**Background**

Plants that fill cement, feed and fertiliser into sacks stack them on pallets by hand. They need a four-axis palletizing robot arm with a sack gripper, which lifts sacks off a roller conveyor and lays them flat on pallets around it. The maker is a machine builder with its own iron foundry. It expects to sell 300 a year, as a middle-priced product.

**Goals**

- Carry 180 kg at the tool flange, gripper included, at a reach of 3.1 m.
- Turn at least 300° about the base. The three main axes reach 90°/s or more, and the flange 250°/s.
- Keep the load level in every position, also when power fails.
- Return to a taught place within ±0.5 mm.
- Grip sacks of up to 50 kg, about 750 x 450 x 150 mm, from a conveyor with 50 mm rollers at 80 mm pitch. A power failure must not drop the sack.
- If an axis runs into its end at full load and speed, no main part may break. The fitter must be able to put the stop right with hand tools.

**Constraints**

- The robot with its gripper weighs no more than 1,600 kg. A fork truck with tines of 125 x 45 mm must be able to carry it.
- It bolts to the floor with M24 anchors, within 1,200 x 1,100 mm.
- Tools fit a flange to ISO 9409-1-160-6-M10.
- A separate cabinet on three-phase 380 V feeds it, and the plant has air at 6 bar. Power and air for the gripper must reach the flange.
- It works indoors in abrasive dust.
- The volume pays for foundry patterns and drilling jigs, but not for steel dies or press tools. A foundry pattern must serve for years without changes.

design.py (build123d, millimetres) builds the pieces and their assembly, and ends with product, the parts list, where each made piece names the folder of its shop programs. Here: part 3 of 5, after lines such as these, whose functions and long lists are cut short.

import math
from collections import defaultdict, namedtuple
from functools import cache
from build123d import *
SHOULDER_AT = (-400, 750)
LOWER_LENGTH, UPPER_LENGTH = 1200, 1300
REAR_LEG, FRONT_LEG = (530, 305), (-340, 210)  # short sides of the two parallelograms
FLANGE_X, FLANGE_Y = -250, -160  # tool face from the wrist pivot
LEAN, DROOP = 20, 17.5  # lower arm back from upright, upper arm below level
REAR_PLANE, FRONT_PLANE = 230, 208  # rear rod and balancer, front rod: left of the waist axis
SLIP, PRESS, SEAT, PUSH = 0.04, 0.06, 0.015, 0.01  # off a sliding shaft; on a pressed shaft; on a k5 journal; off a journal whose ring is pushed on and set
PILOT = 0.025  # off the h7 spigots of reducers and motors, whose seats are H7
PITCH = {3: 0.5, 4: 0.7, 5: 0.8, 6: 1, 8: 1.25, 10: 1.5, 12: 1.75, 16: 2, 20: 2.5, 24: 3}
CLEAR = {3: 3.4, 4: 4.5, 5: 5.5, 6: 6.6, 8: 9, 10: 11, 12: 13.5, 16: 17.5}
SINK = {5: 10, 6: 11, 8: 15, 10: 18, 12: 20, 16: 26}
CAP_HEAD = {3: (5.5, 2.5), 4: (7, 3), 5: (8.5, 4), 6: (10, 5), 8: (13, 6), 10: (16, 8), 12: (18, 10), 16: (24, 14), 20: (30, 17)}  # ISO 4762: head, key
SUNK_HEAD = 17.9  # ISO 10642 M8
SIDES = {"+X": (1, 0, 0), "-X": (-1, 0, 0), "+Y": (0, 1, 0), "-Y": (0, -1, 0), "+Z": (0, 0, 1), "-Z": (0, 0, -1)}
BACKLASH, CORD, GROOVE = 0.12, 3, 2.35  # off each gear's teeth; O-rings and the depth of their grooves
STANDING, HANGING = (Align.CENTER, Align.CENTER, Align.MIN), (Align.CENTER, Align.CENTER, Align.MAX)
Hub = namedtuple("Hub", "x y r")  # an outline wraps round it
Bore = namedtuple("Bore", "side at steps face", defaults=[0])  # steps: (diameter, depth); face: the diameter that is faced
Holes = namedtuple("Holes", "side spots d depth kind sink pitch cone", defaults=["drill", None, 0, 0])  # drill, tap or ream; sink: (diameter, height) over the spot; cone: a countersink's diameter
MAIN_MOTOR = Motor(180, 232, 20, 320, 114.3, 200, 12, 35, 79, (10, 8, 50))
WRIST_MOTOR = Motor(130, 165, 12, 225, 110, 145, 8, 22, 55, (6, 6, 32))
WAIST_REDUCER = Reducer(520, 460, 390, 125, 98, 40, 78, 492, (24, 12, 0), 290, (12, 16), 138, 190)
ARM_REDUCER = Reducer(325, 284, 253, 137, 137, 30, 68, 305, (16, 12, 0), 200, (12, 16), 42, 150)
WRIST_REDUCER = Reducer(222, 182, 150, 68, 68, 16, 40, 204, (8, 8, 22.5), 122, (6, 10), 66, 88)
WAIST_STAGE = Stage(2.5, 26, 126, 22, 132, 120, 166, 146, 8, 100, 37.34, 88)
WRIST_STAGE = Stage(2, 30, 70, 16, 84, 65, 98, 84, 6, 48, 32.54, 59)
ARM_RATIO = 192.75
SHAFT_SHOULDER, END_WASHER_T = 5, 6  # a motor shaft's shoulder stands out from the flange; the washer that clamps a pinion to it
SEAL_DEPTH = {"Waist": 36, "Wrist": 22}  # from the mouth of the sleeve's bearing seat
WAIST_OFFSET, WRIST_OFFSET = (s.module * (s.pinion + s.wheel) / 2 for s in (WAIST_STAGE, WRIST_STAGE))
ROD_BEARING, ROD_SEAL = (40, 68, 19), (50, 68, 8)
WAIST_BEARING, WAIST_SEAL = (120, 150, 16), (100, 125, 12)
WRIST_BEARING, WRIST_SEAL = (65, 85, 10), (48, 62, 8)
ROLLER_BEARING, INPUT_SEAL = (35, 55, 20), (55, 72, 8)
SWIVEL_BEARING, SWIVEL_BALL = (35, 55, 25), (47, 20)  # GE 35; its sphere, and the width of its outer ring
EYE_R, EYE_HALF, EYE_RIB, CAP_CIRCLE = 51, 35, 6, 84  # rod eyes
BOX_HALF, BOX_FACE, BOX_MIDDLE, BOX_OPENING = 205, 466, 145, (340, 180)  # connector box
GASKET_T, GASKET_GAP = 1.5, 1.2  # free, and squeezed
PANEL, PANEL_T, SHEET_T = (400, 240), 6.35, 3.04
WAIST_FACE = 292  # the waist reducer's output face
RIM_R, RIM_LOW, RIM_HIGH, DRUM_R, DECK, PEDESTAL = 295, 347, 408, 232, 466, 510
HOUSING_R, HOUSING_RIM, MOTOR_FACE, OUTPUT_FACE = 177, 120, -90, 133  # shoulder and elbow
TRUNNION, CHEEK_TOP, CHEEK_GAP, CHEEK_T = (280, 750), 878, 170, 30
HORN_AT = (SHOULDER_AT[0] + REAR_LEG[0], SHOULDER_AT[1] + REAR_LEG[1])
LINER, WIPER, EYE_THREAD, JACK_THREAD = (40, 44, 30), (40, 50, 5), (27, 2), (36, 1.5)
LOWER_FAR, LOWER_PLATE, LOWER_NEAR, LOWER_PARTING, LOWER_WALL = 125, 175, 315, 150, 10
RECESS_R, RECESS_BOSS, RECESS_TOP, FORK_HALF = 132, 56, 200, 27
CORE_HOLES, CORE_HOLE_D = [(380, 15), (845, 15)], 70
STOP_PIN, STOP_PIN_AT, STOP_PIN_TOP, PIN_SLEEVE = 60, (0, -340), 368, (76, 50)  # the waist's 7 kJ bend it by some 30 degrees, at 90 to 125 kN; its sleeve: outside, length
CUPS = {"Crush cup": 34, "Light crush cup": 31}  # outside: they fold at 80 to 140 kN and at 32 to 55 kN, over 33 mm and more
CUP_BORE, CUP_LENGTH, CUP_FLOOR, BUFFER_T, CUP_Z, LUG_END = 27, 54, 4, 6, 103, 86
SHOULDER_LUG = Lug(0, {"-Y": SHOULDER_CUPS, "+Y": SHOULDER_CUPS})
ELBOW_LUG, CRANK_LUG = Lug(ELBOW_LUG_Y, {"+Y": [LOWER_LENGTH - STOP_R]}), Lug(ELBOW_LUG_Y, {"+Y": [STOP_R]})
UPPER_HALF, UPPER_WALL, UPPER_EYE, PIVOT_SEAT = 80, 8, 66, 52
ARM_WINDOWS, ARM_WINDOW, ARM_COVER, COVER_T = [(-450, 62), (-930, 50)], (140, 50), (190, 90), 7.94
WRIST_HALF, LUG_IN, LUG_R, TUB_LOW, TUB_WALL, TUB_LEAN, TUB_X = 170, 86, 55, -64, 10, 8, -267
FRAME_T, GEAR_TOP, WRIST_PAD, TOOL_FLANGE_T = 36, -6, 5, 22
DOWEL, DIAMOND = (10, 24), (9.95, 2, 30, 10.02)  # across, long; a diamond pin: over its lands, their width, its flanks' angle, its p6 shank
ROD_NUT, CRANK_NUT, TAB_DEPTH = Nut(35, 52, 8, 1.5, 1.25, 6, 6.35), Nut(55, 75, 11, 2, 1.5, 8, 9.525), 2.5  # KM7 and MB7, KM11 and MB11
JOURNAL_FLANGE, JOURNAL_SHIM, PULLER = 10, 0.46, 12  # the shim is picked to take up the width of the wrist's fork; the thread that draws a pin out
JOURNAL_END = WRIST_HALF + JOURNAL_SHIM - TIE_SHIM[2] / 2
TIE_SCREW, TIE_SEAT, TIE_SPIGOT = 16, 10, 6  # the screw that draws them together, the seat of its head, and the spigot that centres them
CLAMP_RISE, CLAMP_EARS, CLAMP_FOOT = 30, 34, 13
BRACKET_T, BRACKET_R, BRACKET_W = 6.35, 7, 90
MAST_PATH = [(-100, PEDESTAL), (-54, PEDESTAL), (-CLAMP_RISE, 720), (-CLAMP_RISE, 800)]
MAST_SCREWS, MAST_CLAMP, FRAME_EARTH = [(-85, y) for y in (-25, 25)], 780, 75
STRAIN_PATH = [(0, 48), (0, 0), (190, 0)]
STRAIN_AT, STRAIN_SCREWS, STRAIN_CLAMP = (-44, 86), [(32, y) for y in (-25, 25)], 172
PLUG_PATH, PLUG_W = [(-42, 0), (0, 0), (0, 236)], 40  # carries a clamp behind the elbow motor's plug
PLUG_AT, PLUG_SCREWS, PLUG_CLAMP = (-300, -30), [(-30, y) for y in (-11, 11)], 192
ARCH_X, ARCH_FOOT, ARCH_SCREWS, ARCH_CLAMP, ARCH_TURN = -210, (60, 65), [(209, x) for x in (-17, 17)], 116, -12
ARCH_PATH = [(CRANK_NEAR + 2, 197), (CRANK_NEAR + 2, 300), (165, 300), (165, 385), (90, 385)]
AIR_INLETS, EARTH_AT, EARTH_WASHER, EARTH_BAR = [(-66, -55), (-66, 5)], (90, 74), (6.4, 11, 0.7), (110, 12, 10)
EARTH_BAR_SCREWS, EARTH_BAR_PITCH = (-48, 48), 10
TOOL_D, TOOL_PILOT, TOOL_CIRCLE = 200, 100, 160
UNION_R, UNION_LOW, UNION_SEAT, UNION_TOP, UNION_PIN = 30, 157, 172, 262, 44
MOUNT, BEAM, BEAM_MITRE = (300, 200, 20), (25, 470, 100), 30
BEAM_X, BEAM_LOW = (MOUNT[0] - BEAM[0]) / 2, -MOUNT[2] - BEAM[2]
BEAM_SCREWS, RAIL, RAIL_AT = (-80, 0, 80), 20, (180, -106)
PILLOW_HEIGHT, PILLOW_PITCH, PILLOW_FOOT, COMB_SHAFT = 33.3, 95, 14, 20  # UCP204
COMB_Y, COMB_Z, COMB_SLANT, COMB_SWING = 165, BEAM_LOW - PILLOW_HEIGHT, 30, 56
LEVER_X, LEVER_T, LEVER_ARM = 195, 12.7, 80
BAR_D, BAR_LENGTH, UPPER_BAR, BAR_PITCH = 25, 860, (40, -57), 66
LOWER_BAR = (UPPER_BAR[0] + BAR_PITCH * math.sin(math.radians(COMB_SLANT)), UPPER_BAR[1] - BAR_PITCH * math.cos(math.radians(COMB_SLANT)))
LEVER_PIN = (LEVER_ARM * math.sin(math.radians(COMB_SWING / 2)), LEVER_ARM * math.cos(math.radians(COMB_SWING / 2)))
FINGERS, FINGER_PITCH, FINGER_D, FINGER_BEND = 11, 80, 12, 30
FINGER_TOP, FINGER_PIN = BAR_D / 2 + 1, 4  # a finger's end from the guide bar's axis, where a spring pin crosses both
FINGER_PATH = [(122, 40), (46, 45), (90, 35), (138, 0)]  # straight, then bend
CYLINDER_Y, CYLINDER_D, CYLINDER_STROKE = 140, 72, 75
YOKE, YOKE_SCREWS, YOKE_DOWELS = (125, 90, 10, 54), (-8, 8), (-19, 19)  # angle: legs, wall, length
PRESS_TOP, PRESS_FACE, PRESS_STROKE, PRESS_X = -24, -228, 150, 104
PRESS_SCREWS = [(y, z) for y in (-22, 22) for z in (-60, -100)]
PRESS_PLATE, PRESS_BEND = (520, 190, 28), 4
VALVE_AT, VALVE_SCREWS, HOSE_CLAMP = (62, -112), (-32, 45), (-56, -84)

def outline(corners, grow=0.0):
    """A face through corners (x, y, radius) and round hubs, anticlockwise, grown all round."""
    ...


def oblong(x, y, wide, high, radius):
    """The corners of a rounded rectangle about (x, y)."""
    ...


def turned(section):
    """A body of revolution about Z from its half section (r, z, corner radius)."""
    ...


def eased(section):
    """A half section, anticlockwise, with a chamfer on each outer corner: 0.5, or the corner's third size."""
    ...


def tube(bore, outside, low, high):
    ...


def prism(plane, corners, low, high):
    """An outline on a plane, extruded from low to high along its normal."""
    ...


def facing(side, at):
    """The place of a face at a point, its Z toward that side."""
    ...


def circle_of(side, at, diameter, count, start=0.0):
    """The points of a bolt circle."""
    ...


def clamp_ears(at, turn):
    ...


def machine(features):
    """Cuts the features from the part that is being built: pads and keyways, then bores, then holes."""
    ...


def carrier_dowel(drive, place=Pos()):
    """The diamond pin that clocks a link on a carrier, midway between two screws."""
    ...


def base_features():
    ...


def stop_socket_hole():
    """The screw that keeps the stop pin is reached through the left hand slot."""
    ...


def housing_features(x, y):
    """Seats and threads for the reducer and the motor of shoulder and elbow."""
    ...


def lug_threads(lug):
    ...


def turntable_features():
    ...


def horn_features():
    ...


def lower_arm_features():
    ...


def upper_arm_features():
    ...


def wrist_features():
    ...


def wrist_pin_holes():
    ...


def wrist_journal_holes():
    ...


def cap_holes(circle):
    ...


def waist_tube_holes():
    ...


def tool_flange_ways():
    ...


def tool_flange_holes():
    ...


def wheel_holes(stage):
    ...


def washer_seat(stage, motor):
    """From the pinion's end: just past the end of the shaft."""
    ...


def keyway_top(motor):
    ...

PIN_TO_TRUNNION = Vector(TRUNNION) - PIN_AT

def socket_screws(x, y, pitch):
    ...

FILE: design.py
def folded(path, thickness, radius):
    """The section of a bent strip whose metal lies to the left of a path."""
    points = [Vector(p) for p in path]
    lefts = [(b - a).normalized().rotate(Axis.Z, 90) for a, b in zip(points, points[1:])]
    right, left = [], []
    for point, before, after in zip(points, lefts[:1] + lefts, lefts + lefts[-1:]):
        turn = before.cross(after).Z
        across = point + (before + after) * (thickness / (1 + before.dot(after)))
        right.append((point.X, point.Y, (radius + thickness * (turn > 0)) * (abs(turn) > 1e-6)))
        left.append((across.X, across.Y, (radius + thickness * (turn < 0)) * (abs(turn) > 1e-6)))
    return right + left[::-1]


def strip(path, width, holes, thickness=BRACKET_T, radius=BRACKET_R):
    """A strip bent along a path in X and Z, drilled after bending."""
    with BuildPart() as part:
        add(prism(Plane.XZ, folded(path, thickness, radius), -width / 2, width / 2))
        machine(holes)
    return part.part


def cable_mast_holes():
    return {
        "foot": Holes("+Z", [(x, y, PEDESTAL + BRACKET_T) for x, y in MAST_SCREWS], CLEAR[8], BRACKET_T + 1),
        "clamp": Holes("+X", [(-CLAMP_RISE, y, MAST_CLAMP) for y in (-CLAMP_EARS, CLAMP_EARS)], 6, BRACKET_T + 2, "tap"),
    }


def make_cable_mast():
    return strip(MAST_PATH, BRACKET_W, cable_mast_holes())


def strain_bracket_holes():
    return {
        "foot": Holes("-X", [(0, y, z) for z, y in STRAIN_SCREWS], 6, BRACKET_T + 2, "tap"),
        "clamp": Holes("+Z", [(STRAIN_CLAMP, y, BRACKET_T) for y in (-CLAMP_EARS, CLAMP_EARS)], 6, BRACKET_T + 2, "tap"),
    }


def make_strain_bracket():
    return strip(STRAIN_PATH, BRACKET_W, strain_bracket_holes())

def plug_bracket_holes():
    return {
        "foot": Holes("-Z", [(x, y, 0) for x, y in PLUG_SCREWS], CLEAR[6], BRACKET_T + 1),
        "clamp": Holes("+X", [(0, 0, PLUG_CLAMP + z) for z in (-CLAMP_EARS, CLAMP_EARS)], 6, BRACKET_T + 2, "tap"),
    }


def make_plug_bracket():
    return strip(PLUG_PATH, PLUG_W, plug_bracket_holes())


def conduit_bracket_holes():
    return {
        "foot": Holes("+X", [(ARCH_PATH[0][0] + BRACKET_T, y, z) for z, y in ARCH_SCREWS], CLEAR[6], BRACKET_T + 1),
        "clamp": Holes("+Z", clamp_ears((ARCH_CLAMP, 0, ARCH_PATH[-1][1] + BRACKET_T), ARCH_TURN), 6, BRACKET_T + 2, "tap"),
    }


def make_conduit_bracket():
    with BuildPart() as part:
        add(strip(ARCH_PATH[::-1], BRACKET_W, conduit_bracket_holes()))
        with Locations([(ARCH_PATH[0][0], way * (ARCH_FOOT[0] / 2 + 10), ARCH_PATH[0][1]) for way in (-1, 1)]):
            Box(20, 20, 2 * ARCH_FOOT[1], mode=Mode.SUBTRACT)
    return part.part


# ---------------------------------------------------------------- Gripper
def mount_plate_features():
    return {
        "pilot": Bore("+Z", (0, 0, 0), [(TOOL_PILOT, 6), (70, MOUNT[2] + 1)]),
        "dowel": Holes("+Z", [(TOOL_CIRCLE / 2, 0, 0)], 10, 14, "ream"),
        "beam screws": Holes("+Z", [(x, y, -9) for x in (-BEAM_X, BEAM_X) for y in BEAM_SCREWS], CLEAR[8], MOUNT[2] - 8.5, sink=(SINK[8], 10)),
        "valve screws": Holes("-Z", [(VALVE_AT[0] + x, VALVE_AT[1] + 20, -MOUNT[2]) for x in VALVE_SCREWS], 6, 14, "tap"),
        "clamp screws": Holes("-Z", [(HOSE_CLAMP[0] + x, HOSE_CLAMP[1], -MOUNT[2]) for x in (-CLAMP_EARS, CLAMP_EARS)], 6, 12, "tap"),
        "tool screws": Holes("-Z", circle_of("+Z", (0, 0, 3 - MOUNT[2]), TOOL_CIRCLE, 6, 30), CLEAR[10], MOUNT[2] - 2.5, sink=(SINK[10], 4)),
    }


def make_mount_plate():
    with BuildPart() as part:
        Box(*MOUNT, align=HANGING)
        machine(mount_plate_features())
    return part.part


def cross_beam_features():
    x = BEAM[0] / 2
    return {
        **{f"window {y}": Bore("+X", (x, y, -78), [(48, BEAM[0] + 1)]) for y in (-76, 76)},
        "bush": Holes("+X", [(x, CYLINDER_Y, COMB_Z + LEVER_PIN[1])], 16, 16, "ream"),
        "press screws": Holes("+X", [(x, y, z) for y, z in PRESS_SCREWS], CLEAR[6], BEAM[0] + 0.5),
        "rail screws": Holes("+X", [(x, way * RAIL_AT[0], RAIL_AT[1]) for way in (-1, 1)], CLEAR[8], BEAM[0] + 0.5),
        "top screws": Holes("+Z", [(0, y, -MOUNT[2]) for y in (*BEAM_SCREWS, *(CYLINDER_Y + a for a in YOKE_SCREWS))], 8, 18, "tap"),
        "dowels": Holes("+Z", [(0, CYLINDER_Y + a, -MOUNT[2]) for a in YOKE_DOWELS], 6, 12, "ream"),
        "pillow screws": Holes("-Z", [(0, y + a * PILLOW_PITCH / 2, BEAM_LOW) for y in (-COMB_Y, COMB_Y) for a in (-1, 1)], 10, 19, "tap"),
    }


def make_cross_beam():
    foot, top = BEAM[1] / 2, BEAM[1] / 2 - BEAM[2] * math.tan(math.radians(BEAM_MITRE))
    with BuildPart() as part:
        add(prism(Plane.YZ, [(-foot, BEAM_LOW), (foot, BEAM_LOW), (top, -MOUNT[2]), (-top, -MOUNT[2])], -BEAM[0] / 2, BEAM[0] / 2))
        machine(cross_beam_features())
    return part.part


RAIL_HALF = BEAM_X - BEAM[0] / 2
SHAFT_HALF = LEVER_X + 12
FINGER_SPOTS = [FINGER_PITCH * (k - (FINGERS - 1) / 2) for k in range(FINGERS)]


def frame_rail_holes():
    return {side: Holes(side, [(RAIL_HALF * SIDES[side][0], 0, 0)], 8, 18, "tap") for side in ("+X", "-X")}


def make_frame_rail():
    with BuildPart() as part:
        Box(2 * RAIL_HALF, RAIL, RAIL)
        machine(frame_rail_holes())
    return part.part


YOKE_X = RAIL_HALF + YOKE[0]  # its outer face


def trunnion_angle_holes():
    return {
        "screws": Holes("-Z", [(YOKE_X - BEAM_X, y, 0) for y in YOKE_SCREWS], CLEAR[8], YOKE[2] + 1),
        "dowels": Holes("-Z", [(YOKE_X - BEAM_X, y, 0) for y in YOKE_DOWELS], 6, YOKE[2] + 3, "ream"),
        "bush": Holes("-X", [(0, 0, YOKE[2] - MOUNT[2] - COMB_Z - LEVER_PIN[1])], 16, YOKE[2] + 3, "ream"),
    }


def make_trunnion_angle():
    long, high, wall, wide = YOKE
    with BuildPart() as part:
        add(prism(Plane.XZ, [(0, 0), (long, 0), (long, wall), (wall, wall), (wall, high), (0, high)], -wide / 2, wide / 2))
        machine(trunnion_angle_holes())
    return part.part


def lever_outline(driven):
    head = [Hub(*LEVER_PIN, 14), Hub(0, 0, 21)] if driven else [Hub(0, 0, 21)]
    return outline([*head, Hub(*LOWER_BAR, 23), *[(30, 0, 40)] * driven])


def lever_holes(driven):
    top = LEVER_T / 2
    return {
        "shaft": Holes("+Z", [(0, 0, top)], COMB_SHAFT, LEVER_T + 3, "ream"),
        "bars": Holes("+Z", [(*bar, top) for bar in (UPPER_BAR, LOWER_BAR)], BAR_D, LEVER_T + 3, "ream"),
        **({"pin": Holes("+Z", [(*LEVER_PIN, top)], 12, LEVER_T + 3, "ream")} if driven else {}),
        "set screws": Holes("-X", [(x - 32, y, 0) for x, y in ((0, 0), UPPER_BAR, LOWER_BAR)], 6, 25, "tap"),
    }


def lever(driven):
    with BuildPart() as part:
        extrude(lever_outline(driven), LEVER_T / 2, both=True)
        machine(lever_holes(driven))
    return part.part


def make_drive_lever():
    return lever(True)


def make_idle_lever():
    return lever(False)


def make_comb_shaft():
    with BuildPart() as part:
        Cylinder(COMB_SHAFT / 2, 2 * SHAFT_HALF)
    return part.part


def bar_holes(clamping):
    holes = {"fingers": Holes("+Y", [(0, BAR_D / 2, z) for z in FINGER_SPOTS], FINGER_D + 0.3, BAR_D + 1)}
    if clamping:
        holes["bolts"] = Holes("+X", [(BAR_D / 2, 0, z) for z in FINGER_SPOTS], 6, 9, "tap")
    else:
        holes["pins"] = Holes("+X", [(BAR_D / 2, 0, z) for z in FINGER_SPOTS], FINGER_PIN, BAR_D + 1)
    return holes


def comb_bar(clamping):
    with BuildPart() as part:
        Cylinder(BAR_D / 2, BAR_LENGTH, rotation=(0, 0, 180))
        machine(bar_holes(clamping))
    return part.part


def make_guide_bar():
    return comb_bar(False)


def make_clamp_bar():
    return comb_bar(True)


def make_finger():
    point, heading = Vector(0, 0), Vector(0, -1)
    with BuildPart() as part:
        with BuildLine() as path:
            for straight, angle in FINGER_PATH:
                point = Line(point, point + heading * straight) @ 1
                if angle:
                    point, heading = JernArc(point, heading, FINGER_BEND, -angle) @ 1, heading.rotate(Axis.Z, -angle)
        with BuildSketch(Plane.XZ):
            Circle(FINGER_D / 2)
        sweep(path=path.line)
        machine({"pin": Holes("+X", [(FINGER_D / 2, -FINGER_TOP, 0)], FINGER_PIN, FINGER_D + 1)})
    return part.part


PRESS_PATH = [(-PRESS_PLATE[1] / 2, PRESS_PLATE[2]), (-PRESS_PLATE[1] / 2, 0), (PRESS_PLATE[1] / 2, 0), (PRESS_PLATE[1] / 2, PRESS_PLATE[2])]


def press_plate_holes():
    return {"screws": Holes("-Z", [(x, y, 0) for x in (-15, 15) for y in (-PRESS_X, PRESS_X)], CLEAR[6], 4)}


def make_press_plate():
    return strip(PRESS_PATH, PRESS_PLATE[0], press_plate_holes(), SHEET_T, PRESS_BEND)


# ---------------------------------------------------------------- Bought parts: their outsides and mounting faces, without teeth, rollers and windings
def cap_screw(d, length):
    head, key = CAP_HEAD[d]
    with BuildPart() as part:
        add(turned(eased([(0, -length), (d / 2, -length), (d / 2, 0), (head / 2, 0, 0), (head / 2, d, d / 10), (0, d)])))
        with BuildSketch(Plane.XY.offset(d)):
            RegularPolygon(key / 2, 6, major_radius=False)
        extrude(amount=-0.55 * d, mode=Mode.SUBTRACT)
    return part.part


def hexagon(flats, low, high, section=None, bore=0):
    """A hexagon, on a turned body or with a bore."""
    with BuildPart() as part:
        with BuildSketch(Plane.XY.offset(low)):
            RegularPolygon(flats / 2, 6, major_radius=False)
            if bore:
                Circle(bore / 2, mode=Mode.SUBTRACT)
        extrude(amount=high - low)
        if section:
            add(turned(section))
    return part.part


def rod(d, low, high, chamfer=0.5):
    return eased([(0, low), (d / 2, low, chamfer), (d / 2, high, chamfer), (0, high)])


def diamond_pin():
    """A pressed shank, and a head that bears on two lands toward Y and is relieved along X."""
    length, (head, land, flank, shank) = DOWEL[1], DIAMOND
    slope = math.tan(math.radians(flank))
    tip = (math.sqrt(head ** 2 - land ** 2) + land / slope) / 2
    with BuildPart() as part:
        add(turned(rod(head, 0, length, 1)))
        add(prism(Plane.XY, [(tip * slope, 0), (0, tip), (-tip * slope, 0), (0, -tip)], length / 2, length), mode=Mode.INTERSECT)
        add(turned(eased([(0, 0), (shank / 2, 0, 1), (shank / 2, length / 2, 0), (0, length / 2)])))
    return part.part


def set_screw(d, length):
    with BuildPart() as part:
        add(turned(rod(d, -length, 0)))
        add(hexagon(d / 2, -min(0.39 * d, 0.7 * length), 0), mode=Mode.SUBTRACT)
    return part.part


def sunk_screw(length):
    """ISO 10642 M8, from the top of its head."""
    with BuildPart() as part:
        add(turned([(0, -length), (3.2, -length), (4, 0.8 - length), (4, 4 - SUNK_HEAD / 2), (SUNK_HEAD / 2, 0), (0, 0)]))
        add(hexagon(5, -3.5, 0), mode=Mode.SUBTRACT)
    return part.part


def end_washer(motor):
    r, hole = motor.shaft / 2 + 5, CLEAR[8] / 2
    return turned([(hole, 0), (r, 0), (r, END_WASHER_T, 1), (SUNK_HEAD / 2, END_WASHER_T), (hole, END_WASHER_T + hole - SUNK_HEAD / 2)])


def swivel_ring(outer):
    """A spherical plain bearing about its middle."""
    (bore, outside, width), (ball, narrow) = SWIVEL_BEARING, SWIVEL_BALL
    with BuildPart() as part:
        Cylinder(outside / 2, narrow if outer else width)
        Sphere(ball / 2 + 0.02 * outer, mode=Mode.SUBTRACT if outer else Mode.INTERSECT)
        Cylinder(bore / 2, width, mode=Mode.SUBTRACT)
    return part.part


def taper_ring(size, outer):
    """Cup, or cone with its rollers; the cup's back face lies on z = 0."""
    bore, outside, width = size[0] / 2, size[1] / 2, size[2]
    small, large = outside - 0.36 * (outside - bore), outside - 0.14 * (outside - bore)
    if outer:
        return turned([(small, 0), (outside, 0, 0.8), (outside, 0.76 * width), (large, 0.76 * width), (small, 1)])
    return turned([(bore, 1), (small - 0.02, 1), (large - 0.02, 0.76 * width), (bore + 5, 0.9 * width), (bore + 5, width), (bore, width, 0.8)])


def radial_ring(size, outer):
    """Outer ring, or inner ring with its balls or rollers."""
    bore, outside, width = size[0] / 2, size[1] / 2, size[2]
    lip, race, gap = outside - 0.3 * (outside - bore), outside - 0.18 * (outside - bore), 0.02
    if outer:
        return turned([(lip, 0), (outside, 0, 0.6), (outside, width, 0.6), (lip, width), (lip, 0.8 * width), (race, 0.8 * width), (race, 0.2 * width), (lip, 0.2 * width)])
    land, low, high = bore + 0.35 * (outside - bore), 0.2 * width + gap, 0.8 * width - gap
    return turned([(bore, 0, 0.6), (land, 0), (land, low), (race - gap, low), (race - gap, high), (land, high), (land, width), (bore, width, 0.6)])


def lip_seal(size):
    bore, outside, width = size[0] / 2, size[1] / 2, size[2]
    return turned([(bore + 1, 0), (outside + 0.1, 0), (outside + 0.1, width), (outside - 2, width), (outside - 2, 2), (bore + 3, 2), (bore + 2.5, width - 1), (bore - 0.3, width - 2)])


def rod_wiper():
    bore, outside, width = WIPER[0] / 2, WIPER[1] / 2, WIPER[2]
    return turned([(bore + 1, 0), (outside + 0.1, 0), (outside + 0.1, width - 1), (bore + 2, width - 1), (bore - 0.3, width)])


def locknut(nut):
    r = nut.outside / 2
    with BuildPart() as part:
        add(turned([(nut.d / 2, 0), (r - 2, 0), (r, 2), (r, nut.width), (nut.d / 2, nut.width)]))
        with PolarLocations(r, 4):
            Box(5, nut.tab - 1, 3 * nut.width, mode=Mode.SUBTRACT)
    return part.part


def tab_washer(nut):
    """Its inner tab lies in the shaft's keyway, and one outer tab is bent into a slot of the nut."""
    r = nut.outside / 2
    with BuildPart() as part:
        with BuildSketch():
            Circle(r - 4)
            with PolarLocations(r - 2.8, 13):
                Rectangle(3.6, nut.tab - 1.4)
            Circle(nut.d / 2 + 0.1, mode=Mode.SUBTRACT)
            with Locations((nut.d / 2, 0)):
                Rectangle(2 * TAB_DEPTH, nut.tab - 0.2)
        extrude(amount=nut.washer)
        with Locations((r - 1.65, 0)):
            Box(1.3, nut.tab - 1.4, 6, align=STANDING)
    return part.part


def o_ring(bore, cord=CORD):
    with BuildPart() as part:
        Torus((bore + cord) / 2, cord / 2)
    return part.part


def face_groove(bore):
    return tube(bore - 1, bore + 2 * CORD + 1, 0, GROOVE)


def parallel_key(motor, play=0.0):
    """A DIN 6885 key where it lies on the motor's shaft."""
    wide, high, long = motor.key
    with BuildPart() as part:
        with BuildSketch(Plane.YZ.offset(keyway_top(motor) - 0.3)):
            with Locations((0, 5 + long / 2 - motor.shaft_length)):
                SlotOverall(long, wide - play, rotation=90)
        extrude(amount=-high)
    return part.part


def motor_sockets(motor):
    """The mouths of the power and the encoder socket, which face +X."""
    return (motor.square / 2 + 16, 0, 0.66 * motor.length), (0.36 * motor.square + 16, 0, 0.91 * motor.length)


def socket_barrel(mouth, d):
    return facing("+X", mouth) * turned([(0, -22), (d / 2 + 2, -22), (d / 2 + 2, -13), (d / 2, -13), (d / 2, 0), (0, 0)])


def motor_stator(motor):
    r, end = motor.square / 2, 0.82 * motor.length
    with BuildPart() as part:
        with BuildSketch():
            Rectangle(motor.square, motor.square)
            Circle(motor.corner / 2, mode=Mode.INTERSECT)
        extrude(amount=end)
        with BuildSketch(Plane.XY.offset(motor.flange)):
            with PolarLocations(motor.circle / 2 + 20 - motor.screw, 4, 45):
                Rectangle(40, 90)
        extrude(amount=end, mode=Mode.SUBTRACT)
        with BuildSketch(Plane.XY.offset(0.15 * motor.length)):
            with PolarLocations(r, 4), GridLocations(1, r / 4, 1, 4):
                Rectangle(6, r / 10)
        extrude(amount=0.4 * motor.length, mode=Mode.SUBTRACT)
        add(turned(rod(motor.spigot - PILOT, -4, 2)))
        add(socket_barrel(motor_sockets(motor)[0], 23))
        with PolarLocations(motor.circle / 2, 4, 45):
            Cylinder(CLEAR[motor.screw] / 2, 3 * motor.flange, mode=Mode.SUBTRACT)
        add([turned(rotor_section(motor, 0.03)), face_groove(round(motor.spigot) + 6)], mode=Mode.SUBTRACT)
        add(turned(rod(1.3 * r, 0.64 * motor.length, end, 0)), mode=Mode.SUBTRACT)
    return part.part


def rotor_section(motor, gap=0.0):
    r, pack, low, high = motor.shaft / 2 + gap, 0.27 * motor.square + 20 * gap, 0.14 * motor.length - gap, 0.56 * motor.length + gap
    return [(0, -motor.shaft_length), (r, -motor.shaft_length, 1), (r, -SHAFT_SHOULDER), (r + 4, -SHAFT_SHOULDER), (r + 4, low), (pack, low), (pack, high), (r, high), (r, 0.86 * motor.length), (0, 0.86 * motor.length)]


def motor_rotor(motor):
    with BuildPart() as part:
        add(Rot(Z=180) * turned(rotor_section(motor)))
        add([parallel_key(motor), turned(rod(8, -motor.shaft_length, 24 - motor.shaft_length, 0))], mode=Mode.SUBTRACT)
    return part.part


def motor_brake(motor):
    return tube(motor.shaft + 0.4, 0.65 * motor.square, 0.64 * motor.length, 0.82 * motor.length)


def motor_encoder(motor):
    r, low = 0.36 * motor.square, 0.82 * motor.length
    with BuildPart() as part:
        add(Rot(Z=180) * turned([(0, 0.87 * motor.length), (motor.shaft / 2 + 0.2, 0.87 * motor.length), (motor.shaft / 2 + 0.2, low), (r, low), (r, motor.length, 5), (0, motor.length)]))
        add(socket_barrel(motor_sockets(motor)[1], 17))
        add(turned(rod(22, motor.length - 1, motor.length + 2)))  # screw plug over the shaft's end
        add(hexagon(8, motor.length - 2, motor.length + 2), mode=Mode.SUBTRACT)
    return part.part


def carrier_outline(drive, gap):
    """The carrier's outside with the ring of its main bearings."""
    r = (drive.carrier - PILOT) / 2 + gap
    return [(r, 0.25 * drive.length - gap), (r + 7, 0.25 * drive.length - gap), (r + 7, 0.8 * drive.case_end + gap), (r, 0.8 * drive.case_end + gap), (r, drive.case_end if gap else drive.length)]


def reducer_case(drive):
    r, inside, front, groove = (drive.body - PILOT) / 2, carrier_outline(drive, 0.03), 0.4 * drive.rim_from, drive.rim_to + 8
    with BuildPart() as part:
        add(turned([(inside[0][0], front), (r, front, 2), (r, drive.rim_from), (drive.rim / 2, drive.rim_from), (drive.rim / 2, drive.rim_to), (r, drive.rim_to),
                    (r, groove - 2), (r - GROOVE, groove - 2), (r - GROOVE, groove + 2), (r, groove + 2), (r, drive.case_end, 2), *inside[::-1]]))
        with PolarLocations(drive.rim_circle / 2, drive.rim_screws[0], drive.rim_screws[2]):
            Cylinder(CLEAR[drive.rim_screws[1]] / 2, 2 * drive.length, mode=Mode.SUBTRACT)
    return part.part


def tapped(circle, count, d, top, bottom, start=0):
    """The threads of a bolt circle in a bought unit."""
    return [thread(d, (x, y, top), (x, y, bottom)) for x, y, _ in circle_of("+Z", (0, 0, 0), circle, count, start)]


def thread(d, start, end, pitch=None, male=False):
    return {"male": male, "d": d, "pitch": pitch or PITCH[d], "from": list(start), "to": list(end)}


def thread_holes(threads):
    return [Solid.make_cylinder(t["d"] / 2, (Vector(t["to"]) - Vector(t["from"])).length, Plane(t["from"], z_dir=Vector(t["to"]) - Vector(t["from"]))) for t in threads]


def carrier_threads(drive):
    return tapped(drive.carrier_circle, *drive.carrier_screws, 0, 2 * drive.carrier_screws[1], 15)


def reducer_carrier(drive, stage=None):
    outside = carrier_outline(drive, 0)
    with BuildPart() as part:
        add(turned([(drive.bore / 2, 0), (outside[0][0], 0, 1), *outside, (drive.bore / 2, drive.length)]))
        add([face_groove(drive.seal), *thread_holes(carrier_threads(drive))], mode=Mode.SUBTRACT)
        machine({"dowel": Holes("-Z", [carrier_dowel(drive)], 10 + SLIP, 14)})
        if stage:
            add(turned(rod(stage.hub + 0.06, 0.7 * drive.length - 0.03, drive.length, 0)), mode=Mode.SUBTRACT)
    return part.part


def sleeve_threads(stage):
    return tapped(stage.circle, 6, stage.screw, stage.low, stage.low - 16)


def reducer_sleeve(drive, stage, bearing):
    """The centre gear of a hollow reducer."""
    bore, top, journal = stage.tube / 2 + 2, stage.low + stage.width + 6 + bearing[2], (stage.journal + SEAT) / 2
    with BuildPart() as part:
        add(turned([(bore, 0.7 * drive.length), (stage.hub / 2, 0.7 * drive.length), (stage.hub / 2, stage.low), (journal, stage.low), (journal, top, 1), (bore, top)]))
        add(thread_holes(sleeve_threads(stage)), mode=Mode.SUBTRACT)
    return part.part


INPUT_END = -199  # from the motor's flange


def input_gear():
    """The arm reducer's input gear, where it sits on the motor's shaft."""
    motor, hub = MAIN_MOTOR, INPUT_SEAL[0] / 2
    with BuildPart() as part:
        add(turned([(4.5, INPUT_END), (20, INPUT_END, 1), (20, -84), (hub, -84, 1), (hub, -6, 1), (motor.shaft / 2, -6), (motor.shaft / 2, -motor.shaft_length), (4.5, -motor.shaft_length)]))
        Box(keyway_top(motor), motor.key[0], motor.shaft_length - 2, align=(Align.MIN, Align.CENTER, Align.MAX), mode=Mode.SUBTRACT)
    return part.part


def conduit_clamp(bore):
    with BuildPart() as part:
        with BuildSketch():
            RectangleRounded(30, 2 * CLAMP_EARS + 16, 6)
        extrude(amount=CLAMP_FOOT)
        add(prism(Plane.YZ, [(-bore / 2 - 6, 1), (bore / 2 + 6, 1), Hub(0, CLAMP_RISE, bore / 2 + 5)], -14, 14))
        with Locations((0, 0, CLAMP_RISE)):
            Cylinder(bore / 2, 40, rotation=(0, 90, 0), mode=Mode.SUBTRACT)
        with GridLocations(1, 2 * CLAMP_EARS, 1, 2):
            Cylinder(CLEAR[6] / 2, 40, mode=Mode.SUBTRACT)
    return part.part


def socket_housing(pitch):
    with BuildPart() as part:
        with BuildSketch():
            RectangleRounded(43, pitch + 10, 4)
            with Locations(socket_screws(0, 0, pitch)):
                Circle(CLEAR[4] / 2, mode=Mode.SUBTRACT)
        extrude(amount=4)
        with BuildSketch():
            RectangleRounded(41, pitch - 10, 4)
        extrude(amount=29)
        Box(34, pitch - 19, 60, mode=Mode.SUBTRACT)
    return part.part


def socket_insert(pitch, *poles):
    with BuildPart() as part:
        with Locations((0, 0, -14)):
            Box(34, pitch - 19, 38, align=STANDING)
        with Locations((0, 0, 24)), GridLocations(7, 8, *poles):
            Box(3, 3, 12, mode=Mode.SUBTRACT)
    return part.part


def pillow_housing():
    with BuildPart() as part:
        add(prism(Plane.XY, [(-63.5, PILLOW_HEIGHT), (-63.5, PILLOW_HEIGHT - PILLOW_FOOT), (-33, PILLOW_HEIGHT - PILLOW_FOOT, 4), Hub(0, 0, 31), (33, PILLOW_HEIGHT - PILLOW_FOOT, 4), (63.5, PILLOW_HEIGHT - PILLOW_FOOT), (63.5, PILLOW_HEIGHT)], -10, 10))
        with Locations((0, PILLOW_HEIGHT - PILLOW_FOOT / 2)):
            Box(127, PILLOW_FOOT, 38)
        add(turned([(0, -13), (15, -13), (15, -7), (20, -7), (20, 7), (15, 7), (15, 13), (0, 13)]), mode=Mode.SUBTRACT)
        with GridLocations(PILLOW_PITCH, 1, 2, 1):
            Cylinder(6, 80, rotation=(90, 0, 0), mode=Mode.SUBTRACT)
    return part.part


INSERT_THREADS = [thread(6, (0, -14.6, 13.5), (0, -9, 13.5))]


def pillow_insert():
    with BuildPart() as part:
        add(turned([(COMB_SHAFT / 2, -12.7), (14.5, -12.7), (14.5, -6.98), (19.98, -6.98), (19.98, 6.98), (14.5, 6.98), (14.5, 18.3), (COMB_SHAFT / 2, 18.3)]))
        add(thread_holes(INSERT_THREADS), mode=Mode.SUBTRACT)
    return part.part


CYLINDER_REACH = CYLINDER_Y + COMB_Y + LEVER_PIN[0]  # trunnion to clevis pin, extended
CYLINDER_PORTS = (34, 135)
TRUNNION_HALF = LEVER_X - MOUNT[0] / 2


def grip_barrel():
    """Along Z from its trunnions, which lie on X; its ports face +Y."""
    r = CYLINDER_D / 2
    with BuildPart() as part:
        add(Rot(Z=-90) * turned([(0, -18), (8, -18), (8, -20), (r, -20, 3), (r, 44), (r - 2, 44), (r - 2, 122), (r, 122), (r, 157, 2), (16, 157), (16, 160), (10.03, 160), (10.03, 125), (31.53, 125), (31.53, 105 - CYLINDER_STROKE), (0, 105 - CYLINDER_STROKE)]))
        Cylinder(10, 2 * TRUNNION_HALF - 0.4, rotation=(0, 90, 0))
        Cylinder(7 - SLIP / 2, 2 * TRUNNION_HALF + 20, rotation=(0, 90, 0))
        with Locations([(0, r + 3, z) for z in CYLINDER_PORTS]):
            Cylinder(6, 10, rotation=(90, 0, 0))
        with Locations((0, -r, 105)):
            Box(10, 8, 26)  # reed switch
    return part.part


def grip_rod():
    with BuildPart() as part:
        add(turned([(0, 105), (31.5, 105), (31.5, 125), (10, 125), (10, CYLINDER_REACH - 45), (0, CYLINDER_REACH - 45)]))
        add(hexagon(27, CYLINDER_REACH - 60, CYLINDER_REACH - 50))
        add(prism(Plane.YZ, [(-13, CYLINDER_REACH - 50), (13, CYLINDER_REACH - 50), Hub(0, CYLINDER_REACH, 14)], -14, 14))
        with Locations((0, 0, CYLINDER_REACH)):
            Box(LEVER_T + 1.3, 40, 64, mode=Mode.SUBTRACT)
            Cylinder(6, 40, rotation=(0, 90, 0), mode=Mode.SUBTRACT)
    return part.part


def clevis_pin():
    r = 6 - SLIP / 2
    return turned([(0, -18), (r, -18, 0.5), (r, -15.25), (4.5, -15.25), (4.5, -14.1), (r, -14.1), (r, 14), (9, 14), (9, 17, 1), (0, 17)])


def e_clip():
    with BuildPart() as part:
        add(tube(9, 18.5, 0, 1.1))
        Box(20, 7.6, 4, align=(Align.MIN, Align.CENTER, Align.CENTER), mode=Mode.SUBTRACT)
    return part.part


PRESS_BODY_THREADS = [thread(6, (21, y, z), (7, y, z)) for y, z in PRESS_SCREWS]
PRESS_SLIDE_THREADS = [thread(6, (0, y, PRESS_FACE), (0, y, PRESS_FACE + 10)) for y in (-15, 15)]
PRESS_PORTS = [(-25, 0, -40), (-25, 0, -46 - PRESS_STROKE)]


def press_body():
    with BuildPart() as part:
        with Locations((0, 0, PRESS_TOP)):
            Box(42, 93, PRESS_STROKE + 38, align=HANGING)
        with Locations([(x + 2, y, z) for x, y, z in PRESS_PORTS]):
            Cylinder(6, 4, rotation=(0, 90, 0))
        add(turned([(0, PRESS_FACE), (6.03, PRESS_FACE), (6.03, -48 - PRESS_STROKE), (12.53, -48 - PRESS_STROKE), (12.53, -36), (0, -36)]), mode=Mode.SUBTRACT)
        with GridLocations(1, 70, 1, 2):
            Cylinder(8.03, 400, mode=Mode.SUBTRACT)
        add(thread_holes(PRESS_BODY_THREADS), mode=Mode.SUBTRACT)
    return part.part


def press_slide():
    with BuildPart() as part:
        with Locations((0, 0, PRESS_FACE)):
            Box(38, 91, 10, align=STANDING)
            with GridLocations(1, 70, 1, 2):
                Cylinder(8, PRESS_STROKE + 53, align=STANDING)
        add(turned([(0, PRESS_FACE), (6, PRESS_FACE), (6, -48), (12.5, -48), (12.5, -36), (0, -36)]))
        add(thread_holes(PRESS_SLIDE_THREADS), mode=Mode.SUBTRACT)
    return part.part


VALVE_PORTS = [[(x, y, z) for z in (-14, -34)] for x, y in ((12, -38), (-36, 38), (-12, 38), (36, -38))]  # right grip and press, left press and grip
VALVE_FEEDS, VALVE_SOCKET, VALVE_INPUTS = [(-59, -38, -36), (-77, -38, -36)], (-59, -38, -14), [(12, 0, -52), (-12, 0, -52)]


def valve_island():
    with BuildPart() as part:
        Box(104, 60, 48, align=HANGING)
        with Locations([(x, -30, -24) for x in (-48, -24, 0, 24, 48)]):
            Box(2, 40, 50, mode=Mode.SUBTRACT)
        with Locations((-60, -5)):
            Box(16, 50, 48, align=HANGING)
        with Locations((-76, -13)):  # the dump valve and its knob
            Box(20, 34, 48, align=HANGING)
            Cylinder(8, 60, align=HANGING)
        with Locations([(x, y - math.copysign(4, y), z) for ports in (*VALVE_PORTS, (*VALVE_FEEDS, VALVE_SOCKET)) for x, y, z in ports]):
            Cylinder(6, 8, rotation=(90, 0, 0))
        with Locations(VALVE_INPUTS):
            Cylinder(4, 4, align=STANDING)
        with Locations([(x, 20) for x in VALVE_SCREWS]):
            Cylinder(CLEAR[6] / 2, 100, mode=Mode.SUBTRACT)
    return part.part


UNION_THREADS = [thread(6, (0, way * UNION_R, UNION_LOW + 7), (0, way * (WRIST_STAGE.tube / 2 - 1), UNION_LOW + 7)) for way in (-1, 1)]
UNION_INLETS = [(0, UNION_R + 8, z) for z in (212, 230, 250)]  # two for air, one for the signals


def union_core(gap=0.0):
    return turned([(0, UNION_SEAT), (20 + gap, UNION_SEAT), (20 + gap, UNION_SEAT + 12 - gap), (24 + gap, UNION_SEAT + 12 - gap), (24 + gap, UNION_TOP - 12 + gap), (0, UNION_TOP - 12 + gap)])


def union_rotor():
    with BuildPart() as part:
        add([union_core(), tube(WRIST_STAGE.tube + SLIP, 2 * UNION_R, UNION_LOW, UNION_SEAT), turned(rod(2 * UNION_R, UNION_SEAT, UNION_SEAT + 3, 0))])
        add(thread_holes(UNION_THREADS), mode=Mode.SUBTRACT)
    return part.part


def union_stator():
    """A slotted tab on a pin keeps it from turning."""
    low = UNION_SEAT + 4
    with BuildPart() as part:
        add([turned(rod(2 * UNION_R, low, UNION_TOP)), prism(Plane.XY, [Hub(0, 0, 20), Hub(UNION_PIN, 0, 9)], low, low + 3)])
        with Locations([facing("+Y", at) for at in UNION_INLETS]):
            Cylinder(6, 10, align=HANGING)
        add([union_core(0.03), prism(Plane.XY, oblong(UNION_PIN, 0, 9, 6.2, 3), low - 1, low + 4)], mode=Mode.SUBTRACT)
    return part.part


def grommet(hole, wall, bundle):
    r, bore = hole / 2, bundle / 2
    return turned([(bore, -wall - 5), (r - 1, -wall - 5), (r + 1.5, -wall - 1), (r + 1.5, -wall), (r, -wall), (r, 0), (r + 6, 0), (r + 6, 4, 2), (bore, 4)])


def end_cover_seal():
    return turned([(0, 6), (33, 6), (33, 0), (36.1, 0), (36.1, 9, 1), (0, 9)])


def core_plug():
    r, grip = CORE_HOLE_D / 2, LOWER_WALL + 0.5
    return turned([(0, 0), (r - 2, 0), (r - 2, -grip - 5.5), (r - 0.8, -grip - 5.5), (r + 0.5, -grip - 1), (r + 0.5, -grip), (r, -grip), (r, 0), (r + 4, 0), (r + 4, 3, 2), (0, 3)])


def buffer():
    """Its stem is pressed into a crush cup's mouth."""
    stem, head = CUP_BORE / 2 + 0.1, min(CUPS.values()) / 2
    return turned([(0, -6), (stem, -6, 1), (stem, 0), (head, 0), (head, BUFFER_T, 2), (0, BUFFER_T)])


EARTH_TERMINALS = [EARTH_BAR_PITCH * k for k in range(-3, 4)]


def earth_bar():
    with BuildPart() as part:
        Box(*EARTH_BAR, align=STANDING)
        machine({"screws": Holes("+Z", [(x, 0, EARTH_BAR[2]) for x in EARTH_BAR_SCREWS], CLEAR[6], EARTH_BAR[2]), "terminals": Holes("+Z", [(x, 0, EARTH_BAR[2]) for x in EARTH_TERMINALS], 5, 8)})
    return part.part


def breather():
    return hexagon(36, 0, 14, rod(16, -7, 1))


def grease_nipple():
    return hexagon(11, 0, 6, [(0, -6), (5, -6), (5, 1), (2.4, 9), (3.3, 12), (2, 14), (0, 14)])


def air_inlet():
    return hexagon(17, 0, 6, [(2, -18), (7, -18), (7, 16), (2, 16)], bore=4)


# ---------------------------------------------------------------- Where the links stand
SIDE = Plane.XZ.location
SHOULDER = SIDE * Pos(SHOULDER_AT)
LOWER = SHOULDER * Rot(Z=90 - LEAN)
LOWER_TOP = LOWER * Pos(LOWER_LENGTH, 0)
ELBOW = LOWER_TOP * Rot(Z=LEAN - 90)
UPPER = ELBOW * Rot(Z=DROOP)
WRIST = UPPER * Pos(-UPPER_LENGTH, 0) * Rot(Z=-DROOP)
TOOL = WRIST * facing("+Y", (FLANGE_X, FLANGE_Y, 0))
HORN = SIDE * Pos(Z=REAR_PLANE)
REAR_ROD = HORN * Pos(HORN_AT) * Rot(Z=90 - LEAN)
FRONT_ROD = ELBOW * Pos(*FRONT_LEG, FRONT_PLANE) * Rot(Z=DROOP)
CAN = HORN * Pos(TRUNNION) * Rot(Z=math.degrees(math.atan2(PIN_TO_TRUNNION.Y, PIN_TO_TRUNNION.X))) * facing("+X", (0, 0, 0))
PLUNGER = CAN * Pos(Z=-PIN_TO_TRUNNION.length)
PLATE = facing("+Y", (0, BOX_FACE + GASKET_GAP, BOX_MIDDLE))
EARTH_RAIL = PLATE * facing("-Z", (*EARTH_AT, 0))
FLIP = Rot(X=180)
MOTORS = {
    "waist": Pos(0, WAIST_OFFSET, PEDESTAL),
    "shoulder": SHOULDER * Rot(Z=-90) * facing("-Z", (0, 0, MOTOR_FACE)),
    "elbow": UPPER * Rot(Z=180) * facing("-Z", (0, 0, MOTOR_FACE)),
    "flange": TOOL * Pos(-WRIST_OFFSET, 0, WRIST_PAD - FLANGE_Y) * Rot(Z=90),
}
HANDS = {"left": TOOL, "right": TOOL * Rot(Z=180)}
COMBS = {hand: place * Plane((0, -COMB_Y, COMB_Z), x_dir=(0, -1, 0), z_dir=(-1, 0, 0)).location for hand, place in HANDS.items()}
BARS = {hand: [place * Pos(bar) * Rot(Z=COMB_SLANT) for bar in (UPPER_BAR, LOWER_BAR)] for hand, place in COMBS.items()}
CYLINDERS = {hand: place * facing("-Y", (LEVER_X, CYLINDER_Y, COMB_Z + LEVER_PIN[1])) for hand, place in HANDS.items()}
VALVES = TOOL * Pos(*VALVE_AT, -MOUNT[2])

# ---------------------------------------------------------------- Fitting: each copy's place, body, join and step
PLACES, BODIES, JOINS, DRIVEN, COUPLES, HOLDS = defaultdict(list), defaultdict(list, base=[]), [], {}, [], {}


def spot(place, *point):
    return [round(v, 3) for v in (place * Pos(*point) if point else place).position]


def heading(place, *way):
    return [round(v, 6) for v in (place * Pos(*way)).position - place.position]


def copy_of(piece, place, body):
    PLACES[piece].append(place)
    BODIES[body].append(f"{piece}-{len(PLACES[piece])}")
    return BODIES[body][-1]

class Bench(list):
    """Steps of assembly. A piece comes in along its own Z unless a way is given."""

    def step(self, copies, place, way=(0, 0, 1), travel=150, **more):
        self.append({"put": copies, "from": heading(place, *way), "travel": travel, **more})
        return copies

    def put(self, piece, place, body, into=None, join="press", **how):
        copy, = self.step([copy_of(piece, place, body)], place, **how)
        if into:
            JOINS.append([copy, into, join])
        return copy

    def many(self, piece, places, body, **how):
        return self.step([copy_of(piece, place, body) for place in places], places[0], **how)

    def screws(self, size, place, holes, body, lift=0.0):
        """Cap screws in a piece's holes, their heads lift above the holes' mouths."""
        places = [place * facing(holes.side, at) * Pos(Z=lift) for at in holes.spots]
        return self.many(f"Screw {size}", places, body, travel=int(size.partition("x")[2]) + 20)

    def group(self, name, bench, place, **how):
        self.append({"group": name, "steps": list(bench)})
        self.step([f"@{name}"], place, **how)

    def bearing(self, name, place, housing, body, shaft_body, **how):
        """Both rings; the outer one is pressed into its housing. Gives the inner ring."""
        outer, inner = self.step([copy_of(f"{name} outer ring", place, body), copy_of(f"{name} inner ring", place, shaft_body)], place, **how)
        JOINS.append([outer, housing, "press"])
        return inner

    def sunk_screw(self, length, place, body):
        self.put(f"Countersunk screw M8x{length}", place, body, travel=length + 20)

    def plug(self, place, outlet, body, piece="Outlet plug"):
        """A screw plug that ends just under the face."""
        self.put(piece, place * facing(outlet.side, outlet.spots[0]) * Pos(Z=-0.2), body, travel=30)

    def diamond(self, place, side, at, mate, body, into):
        """A diamond pin, its shank pressed in flush, with its relief toward the round fit at mate."""
        seat = Plane(at, x_dir=Vector(mate) - Vector(at), z_dir=SIDES[side]).location
        self.put("Diamond pin", place * seat * Pos(Z=-DOWEL[1] / 2), body, into, travel=30)

    def cap(self, place, body, piece="Pivot cap", circle=CAP_CIRCLE):
        self.put(piece, place, body, travel=30)
        self.screws("M5x12", place, cap_holes(circle)["screws"], body)

    def lock(self, size, nut, place, body):
        """A bearing nut on its tab washer; a socket turns the one and a drift bends the other, both from the end."""
        self.put(f"Tab washer MB{size}", place, body, travel=40)
        self.put(f"Locknut KM{size}", place * Pos(Z=nut.washer), body, travel=40)

    def greased(self, place, ports, body):
        for piece, at in zip(("Grease nipple", "Drain plug"), sorted(ports.spots, key=lambda at: -at[1])):
            self.put(piece, place * facing(ports.side, at), body, travel=25)

    def clamp(self, hold, piece, place, body):
        HOLDS[hold] = {"by": self.put(piece, place, body, travel=25), "at": spot(place, 0, 0, CLAMP_RISE), "along": heading(place, 1, 0, 0)}
        self.screws("M6x20", place, Holes("+Z", [(0, y, CLAMP_FOOT) for y in (-CLAMP_EARS, CLAMP_EARS)], 6, 0), body)


def fit_motor(bench, axis, body, stage=None):
    """A servo motor with its O-ring, key, and pinion or input gear: four screws take them out as one. Gives the gear."""
    kind, motor, screw = ("Wrist", WRIST_MOTOR, "M8x25") if axis == "flange" else ("Main", MAIN_MOTOR, "M12x40")
    place, unit, rotor = MOTORS[axis], Bench(), f"{axis} rotor"
    shaft = place * Rot(Z=90 + 180 / stage.pinion if stage else 0)
    fixed = [copy_of(f"{kind} motor {part}", place, body) for part in ("stator", "brake", "encoder")]
    DRIVEN[axis] = [fixed[0], copy_of(f"{kind} motor rotor", shaft, rotor)]
    unit.step([*fixed, DRIVEN[axis][1]], place)
    unit.put(f"O-ring {round(motor.spigot) + 6}", place * Pos(Z=GROOVE / 2) * FLIP, body)
    unit.put(f"{kind} motor key", shaft, rotor, DRIVEN[axis][1], way=(1, 0, 0), travel=20)
    if stage:
        seat = shaft * Pos(Z=washer_seat(stage, motor) - stage.drop) * FLIP
        pinion = unit.put("Wrist pinion" if axis == "flange" else "Waist pinion", shaft * Pos(Z=-stage.drop), rotor, way=(0, 0, -1))
        unit.put(f"{kind} end washer", seat, rotor)
        unit.sunk_screw(25, seat * Pos(Z=END_WASHER_T), rotor)
    else:
        pinion = unit.put("Arm reducer input gear", shaft, rotor, way=(0, 0, -1))
        unit.put("Screw M8x140", shaft * Pos(Z=INPUT_END) * FLIP, rotor, travel=180)  # its head is set in sealant
    bench.group(f"{axis} motor", unit, place, travel=150 if stage else 220)
    bench.screws(screw, place, Holes("+Z", circle_of("+Z", (0, 0, motor.flange), motor.circle, 4, 45), motor.screw, 0), body)
    return pinion


def fit_hollow_drive(bench, axis, kind, place, housing, body, output):
    """Seal, bearing, hollow reducer with its wheel, and motor. Z of place runs up from the output face, X toward the motor."""
    drive, stage, bearing, screws = (WAIST_REDUCER, WAIST_STAGE, WAIST_BEARING, ("M8x25", "M12x60")) if kind == "Waist" else (WRIST_REDUCER, WRIST_STAGE, WRIST_BEARING, ("M6x20", "M8x40"))
    seat, sleeve_body, unit, up = place * Pos(Z=stage.low + stage.width + 6), f"{axis} sleeve", Bench(), {"way": (0, 0, -1), "travel": 220}
    bench.put(f"{kind} seal", seat * Pos(Z=SEAL_DEPTH[kind]) * FLIP, body, housing, travel=220)
    turn = place * Rot(Z=90 if kind == "Waist" else 0)
    _, carrier, sleeve = unit.step([copy_of(f"{kind} reducer case", place, body), copy_of(f"{kind} reducer carrier", turn, output), copy_of(f"{kind} reducer sleeve", place, sleeve_body)], place)
    unit.put(f"O-ring {drive.body - 5}", place * Pos(Z=drive.rim_to + 8), body)
    wheel = unit.put(f"{kind} wheel", place * Pos(Z=stage.low), sleeve_body)
    unit.screws(screws[0], place * Pos(Z=stage.low), wheel_holes(stage)["screws"], sleeve_body)
    _, ring = unit.step([copy_of(f"{kind} bearing outer ring", seat, body), copy_of(f"{kind} bearing inner ring", seat, sleeve_body)], seat)  # pressed on here; its outer ring slides into the casting
    bench.group(f"{axis} reducer", unit, place, **up)
    JOINS.append([ring, sleeve, "press"])
    bench.screws(screws[1], place, Holes("-Z", circle_of("+Z", (0, 0, drive.rim_from), drive.rim_circle, drive.rim_screws[0], drive.rim_screws[2]), 0, 0), body)
    bench.put(f"O-ring {drive.seal}", place * Pos(Z=GROOVE / 2) * FLIP, output)
    pinion = fit_motor(bench, axis, body, stage)
    COUPLES.append({"follows": sleeve_body, "drive": axis, "ratio": -stage.ratio if kind == "Waist" else stage.ratio, "between": [sleeve, carrier], "unit": True})
    COUPLES.append({"follows": f"{axis} rotor", "drive": sleeve_body, "ratio": -stage.wheel / stage.pinion, "between": [pinion, wheel]})


def fit_arm_drive(bench, axis, place, output_place, housing, body):
    """Reducer, input seal and motor in the housing of shoulder or elbow."""
    drive, face, unit = ARM_REDUCER, facing("-Z", (0, 0, OUTPUT_FACE)), Bench()
    features = housing_features(0, 0)
    _, carrier = unit.step([copy_of("Arm reducer case", place * face, body), copy_of("Arm reducer carrier", output_place * face, "lower arm")], place)
    unit.put(f"O-ring {drive.body - 5}", place * face * Pos(Z=drive.rim_to + 8), body)
    bench.group(f"{axis} reducer", unit, place, travel=230)
    bench.screws("M12x60", place, features["reducer screws"], body, drive.rim_to - drive.rim_from)
    bench.put("Input seal", MOTORS[axis] * Pos(Z=INPUT_SEAL[2] - 20) * FLIP, body, housing, way=(0, 0, -1))
    gear = fit_motor(bench, axis, body)
    bench.put(f"O-ring {drive.seal}", output_place * face * Pos(Z=GROOVE / 2) * FLIP, "lower arm")
    bench.greased(place, features["grease ports"], body)
    COUPLES.append({"follows": f"{axis} rotor", "drive": axis, "ratio": ARM_RATIO, "between": [gear, carrier], "unit": True})


def fit_stop(bench, place, lug, body, piece="Crush cup"):
    """The drives trip on the buffers. A blow at speed folds the cups against their lug, and one screw renews each."""
    for holes in lug_threads(lug).values():
        for at in holes.spots:
            seat = place * facing(holes.side, at)
            cup = bench.put(piece, seat, body, travel=20)
            bench.put("Screw M8x20", seat * Pos(Z=CUP_FLOOR), body, travel=75)
            bench.put("Buffer", seat * Pos(Z=CUP_LENGTH), body, cup, travel=20)


def fit_eye(bench, place, rod_copy, body, pin_body, seals):
    """Two cups in a rod's eye; on each side that a pin enters, the cone lies behind a seal. Packed with grease for life."""
    for side in ("+Z", "-Z"):
        face = place * facing(side, (0, 0, 0))
        if side in seals:
            bench.bearing("Rod bearing", face * Pos(Z=EYE_RIB), rod_copy, body, pin_body)
            bench.put("Rod seal", face * Pos(Z=EYE_HALF - 1) * FLIP, body, rod_copy, way=(0, 0, -1))
        else:
            bench.put("Rod bearing outer ring", face * Pos(Z=EYE_RIB), body, rod_copy)


def close_eye(bench, eye, keyway, body, pin_body):
    """Once the eye is on its pin: the second cone, the nut that sets the pair, and the cap. keyway: the angle at which the pin's keyway lies."""
    bench.put("Rod bearing inner ring", eye * Pos(Z=EYE_RIB), pin_body, travel=50)
    bench.lock(7, ROD_NUT, eye * Pos(Z=EYE_RIB + ROD_BEARING[2]) * Rot(Z=keyway), pin_body)
    bench.cap(eye * Pos(Z=EYE_HALF), body)


def fit_waist(line):
    turntable = line.put("Turntable", SIDE, "turntable")
    fit_hollow_drive(line, "waist", "Waist", Pos(Z=WAIST_FACE) * Rot(Z=90), turntable, "turntable", "base")
    line.greased(SIDE, turntable_features()["waist grease inlet"], "turntable")
    bench = Bench()
    bench.diamond(Pos(), "+Z", *base_features()["carrier dowel"].spots, (0, 0, WAIST_FACE), "base", bench.put("Base", Pos(), "base"))
    bench.put("Drain plug", facing("-Z", base_features()["grease outlet"].spots[0]), "base", travel=30)  # reached through the rear slot
    pin = bench.put("Stop pin", Pos(STOP_PIN_AT), "base", travel=260)  # it stands outside the turntable's rim, and lifts straight out once the cheek is slewed aside
    bench.screws("M12x40", Pos(), stop_socket_hole()["pin screw"], "base")
    bench.put("Stop sleeve", Pos(*STOP_PIN_AT, STOP_PIN_TOP), "base", pin, travel=60)
    line.group("base", bench, FLIP)
    line.screws("M16x55", Pos(), base_features()["carrier screws"], "base")
    seat = Pos(base_features()["screw seat"].at)
    line.put(f"O-ring {WAIST_STAGE.tube + 4}", seat * Pos(Z=GROOVE / 2) * FLIP, "base")
    line.put("Waist tube", seat, "base", way=(0, 0, -1), travel=257)
    line.screws("M5x12", seat, waist_tube_holes()["screws"], "base")
    outer, inner = turntable_features()["horn dowels"].spots
    line.put("Dowel", SIDE * facing("+Y", inner) * Pos(Z=-DOWEL[1] / 2), "turntable", turntable, travel=30)
    line.diamond(SIDE, "+Y", outer, inner, "turntable", turntable)  # its lands face fore and aft, the way that the rear rod pulls
    line.put("Horn", HORN, "turntable", way=(0, 1, 0), travel=60)
    line.screws("M12x70", HORN, horn_features()["screws"], "turntable")
    line.put("Cable mast", Pos(), "turntable")
    line.screws("M8x20", Pos(), cable_mast_holes()["foot"], "turntable")
    line.clamp("mast", "Mast clamp", Plane((-CLAMP_RISE, 0, MAST_CLAMP), x_dir=(0, 0, 1), z_dir=(1, 0, 0)).location, "turntable")


def fit_arms(line):
    features, bench = lower_arm_features(), Bench()
    fit_arm_drive(line, "shoulder", SHOULDER, LOWER, "Turntable-1", "turntable")
    arm = bench.put("Lower arm", LOWER, "lower arm")
    for at, x in zip(features["carrier dowels"].spots, (0, LOWER_LENGTH)):
        bench.diamond(LOWER, "-Z", at, (x, 0, OUTPUT_FACE), "lower arm", arm)
    bench.plug(LOWER, features["grease outlet"], "lower arm")
    for x, y in CORE_HOLES:
        bench.put("Core plug", LOWER * facing("-Z", (x, y, LOWER_FAR)), "lower arm", arm, "snap")
    fit_stop(bench, LOWER, SHOULDER_LUG, "lower arm")
    fit_stop(bench, LOWER, ELBOW_LUG, "lower arm")
    line.group("lower arm", bench, LOWER, travel=60)
    line.screws("M16x50", LOWER, features["shoulder screws"], "lower arm")
    line.put("End cover seal", LOWER * Pos(Z=RECESS_TOP - 22), "lower arm", arm)
    bench = Bench()
    arm = bench.put("Upper arm", UPPER, "upper arm")
    fit_arm_drive(bench, "elbow", UPPER, LOWER_TOP, arm, "upper arm")
    for side in (WRIST, WRIST * FLIP):
        bench.bearing("Pivot bearing", side * Pos(Z=PIVOT_SEAT), arm, "upper arm", "wrist")
        bench.put("Pivot seal", side * Pos(Z=UPPER_HALF + 1) * FLIP, "upper arm", arm, way=(0, 0, -1))
    for x, y in ARM_WINDOWS:
        bench.put("Arm cover", UPPER * facing("-Z", (x, y, -UPPER_HALF - 2)), "upper arm")
    bench.screws("M6x20", UPPER, upper_arm_features()["cover screws"], "upper arm", COVER_T)
    line.group("upper arm", bench, UPPER * FLIP)
    line.screws("M16x50", LOWER, features["elbow screws"], "lower arm")


def fit_wrist(line):
    bench = Bench()
    body = bench.put("Wrist body", WRIST, "wrist")
    place = WRIST * Pos(*FRONT_LEG, WRIST_HALF)
    bench.put("Wrist pin", place, "wrist", body)  # two guide studs line its holes up under the press
    bench.screws("M6x16", place, wrist_pin_holes()["screws"], "wrist")
    bench.greased(WRIST, wrist_features()["grease inlet"], "wrist")
    fit_hollow_drive(bench, "flange", "Wrist", TOOL * Pos(Z=TOOL_FLANGE_T) * Rot(Z=180), body, "wrist", "gripper")
    flange = Bench()
    flange.put("Tool flange", TOOL, "gripper")
    flange.put("Wrist tube", TOOL * Pos(Z=8), "gripper", "Tool flange-1", way=(0, 0, -1), travel=185)
    flange.diamond(TOOL, "+Z", *tool_flange_ways()["carrier dowel"].spots, (0, 0, TOOL_FLANGE_T), "gripper", "Tool flange-1")
    flange.plug(TOOL, tool_flange_ways()["grease outlet"], "gripper")
    bench.group("tool flange", flange, TOOL * FLIP, travel=185)
    bench.screws("M10x25", TOOL, tool_flange_holes()["screws"], "gripper")
    line.group("wrist", bench, WRIST, way=(-1, 0, 0), travel=200)
    left, right = (side * Pos(Z=WRIST_HALF + JOURNAL_SHIM) * FLIP for side in (WRIST, WRIST * FLIP))
    journal, inward = Bench(), {"way": (0, 0, -1), "travel": 190}
    for place in (left, right):
        line.put("Journal shim", place, "wrist", **inward)
    journal.put("Wrist journal", left, "wrist")
    journal.put("Tie shim", left * Pos(Z=JOURNAL_END), "wrist", travel=20)
    line.group("left journal", journal, left, **inward)
    line.put("Tie journal", right, "wrist", **inward)
    for place in (left, right):
        line.screws("M6x16", place, wrist_journal_holes()["screws"], "wrist")
    line.put("Screw M16x180", right * Pos(Z=TIE_SEAT) * FLIP, "wrist", travel=200)  # 300 N m: it makes one axle of both journals, which ties the fork against the bearings' thrust
    line.put("Union pin", TOOL * Pos(UNION_PIN, 0, GEAR_TOP - FLANGE_Y - 10), "wrist", body)
    line.step([copy_of("Rotary union stator", TOOL, "wrist"), copy_of("Rotary union rotor", TOOL, "gripper")], TOOL)
    for side, tapping in zip(("-Y", "+Y"), UNION_THREADS):
        line.put("Set screw M6x6", TOOL * facing(side, tapping["from"]), "gripper", travel=20)
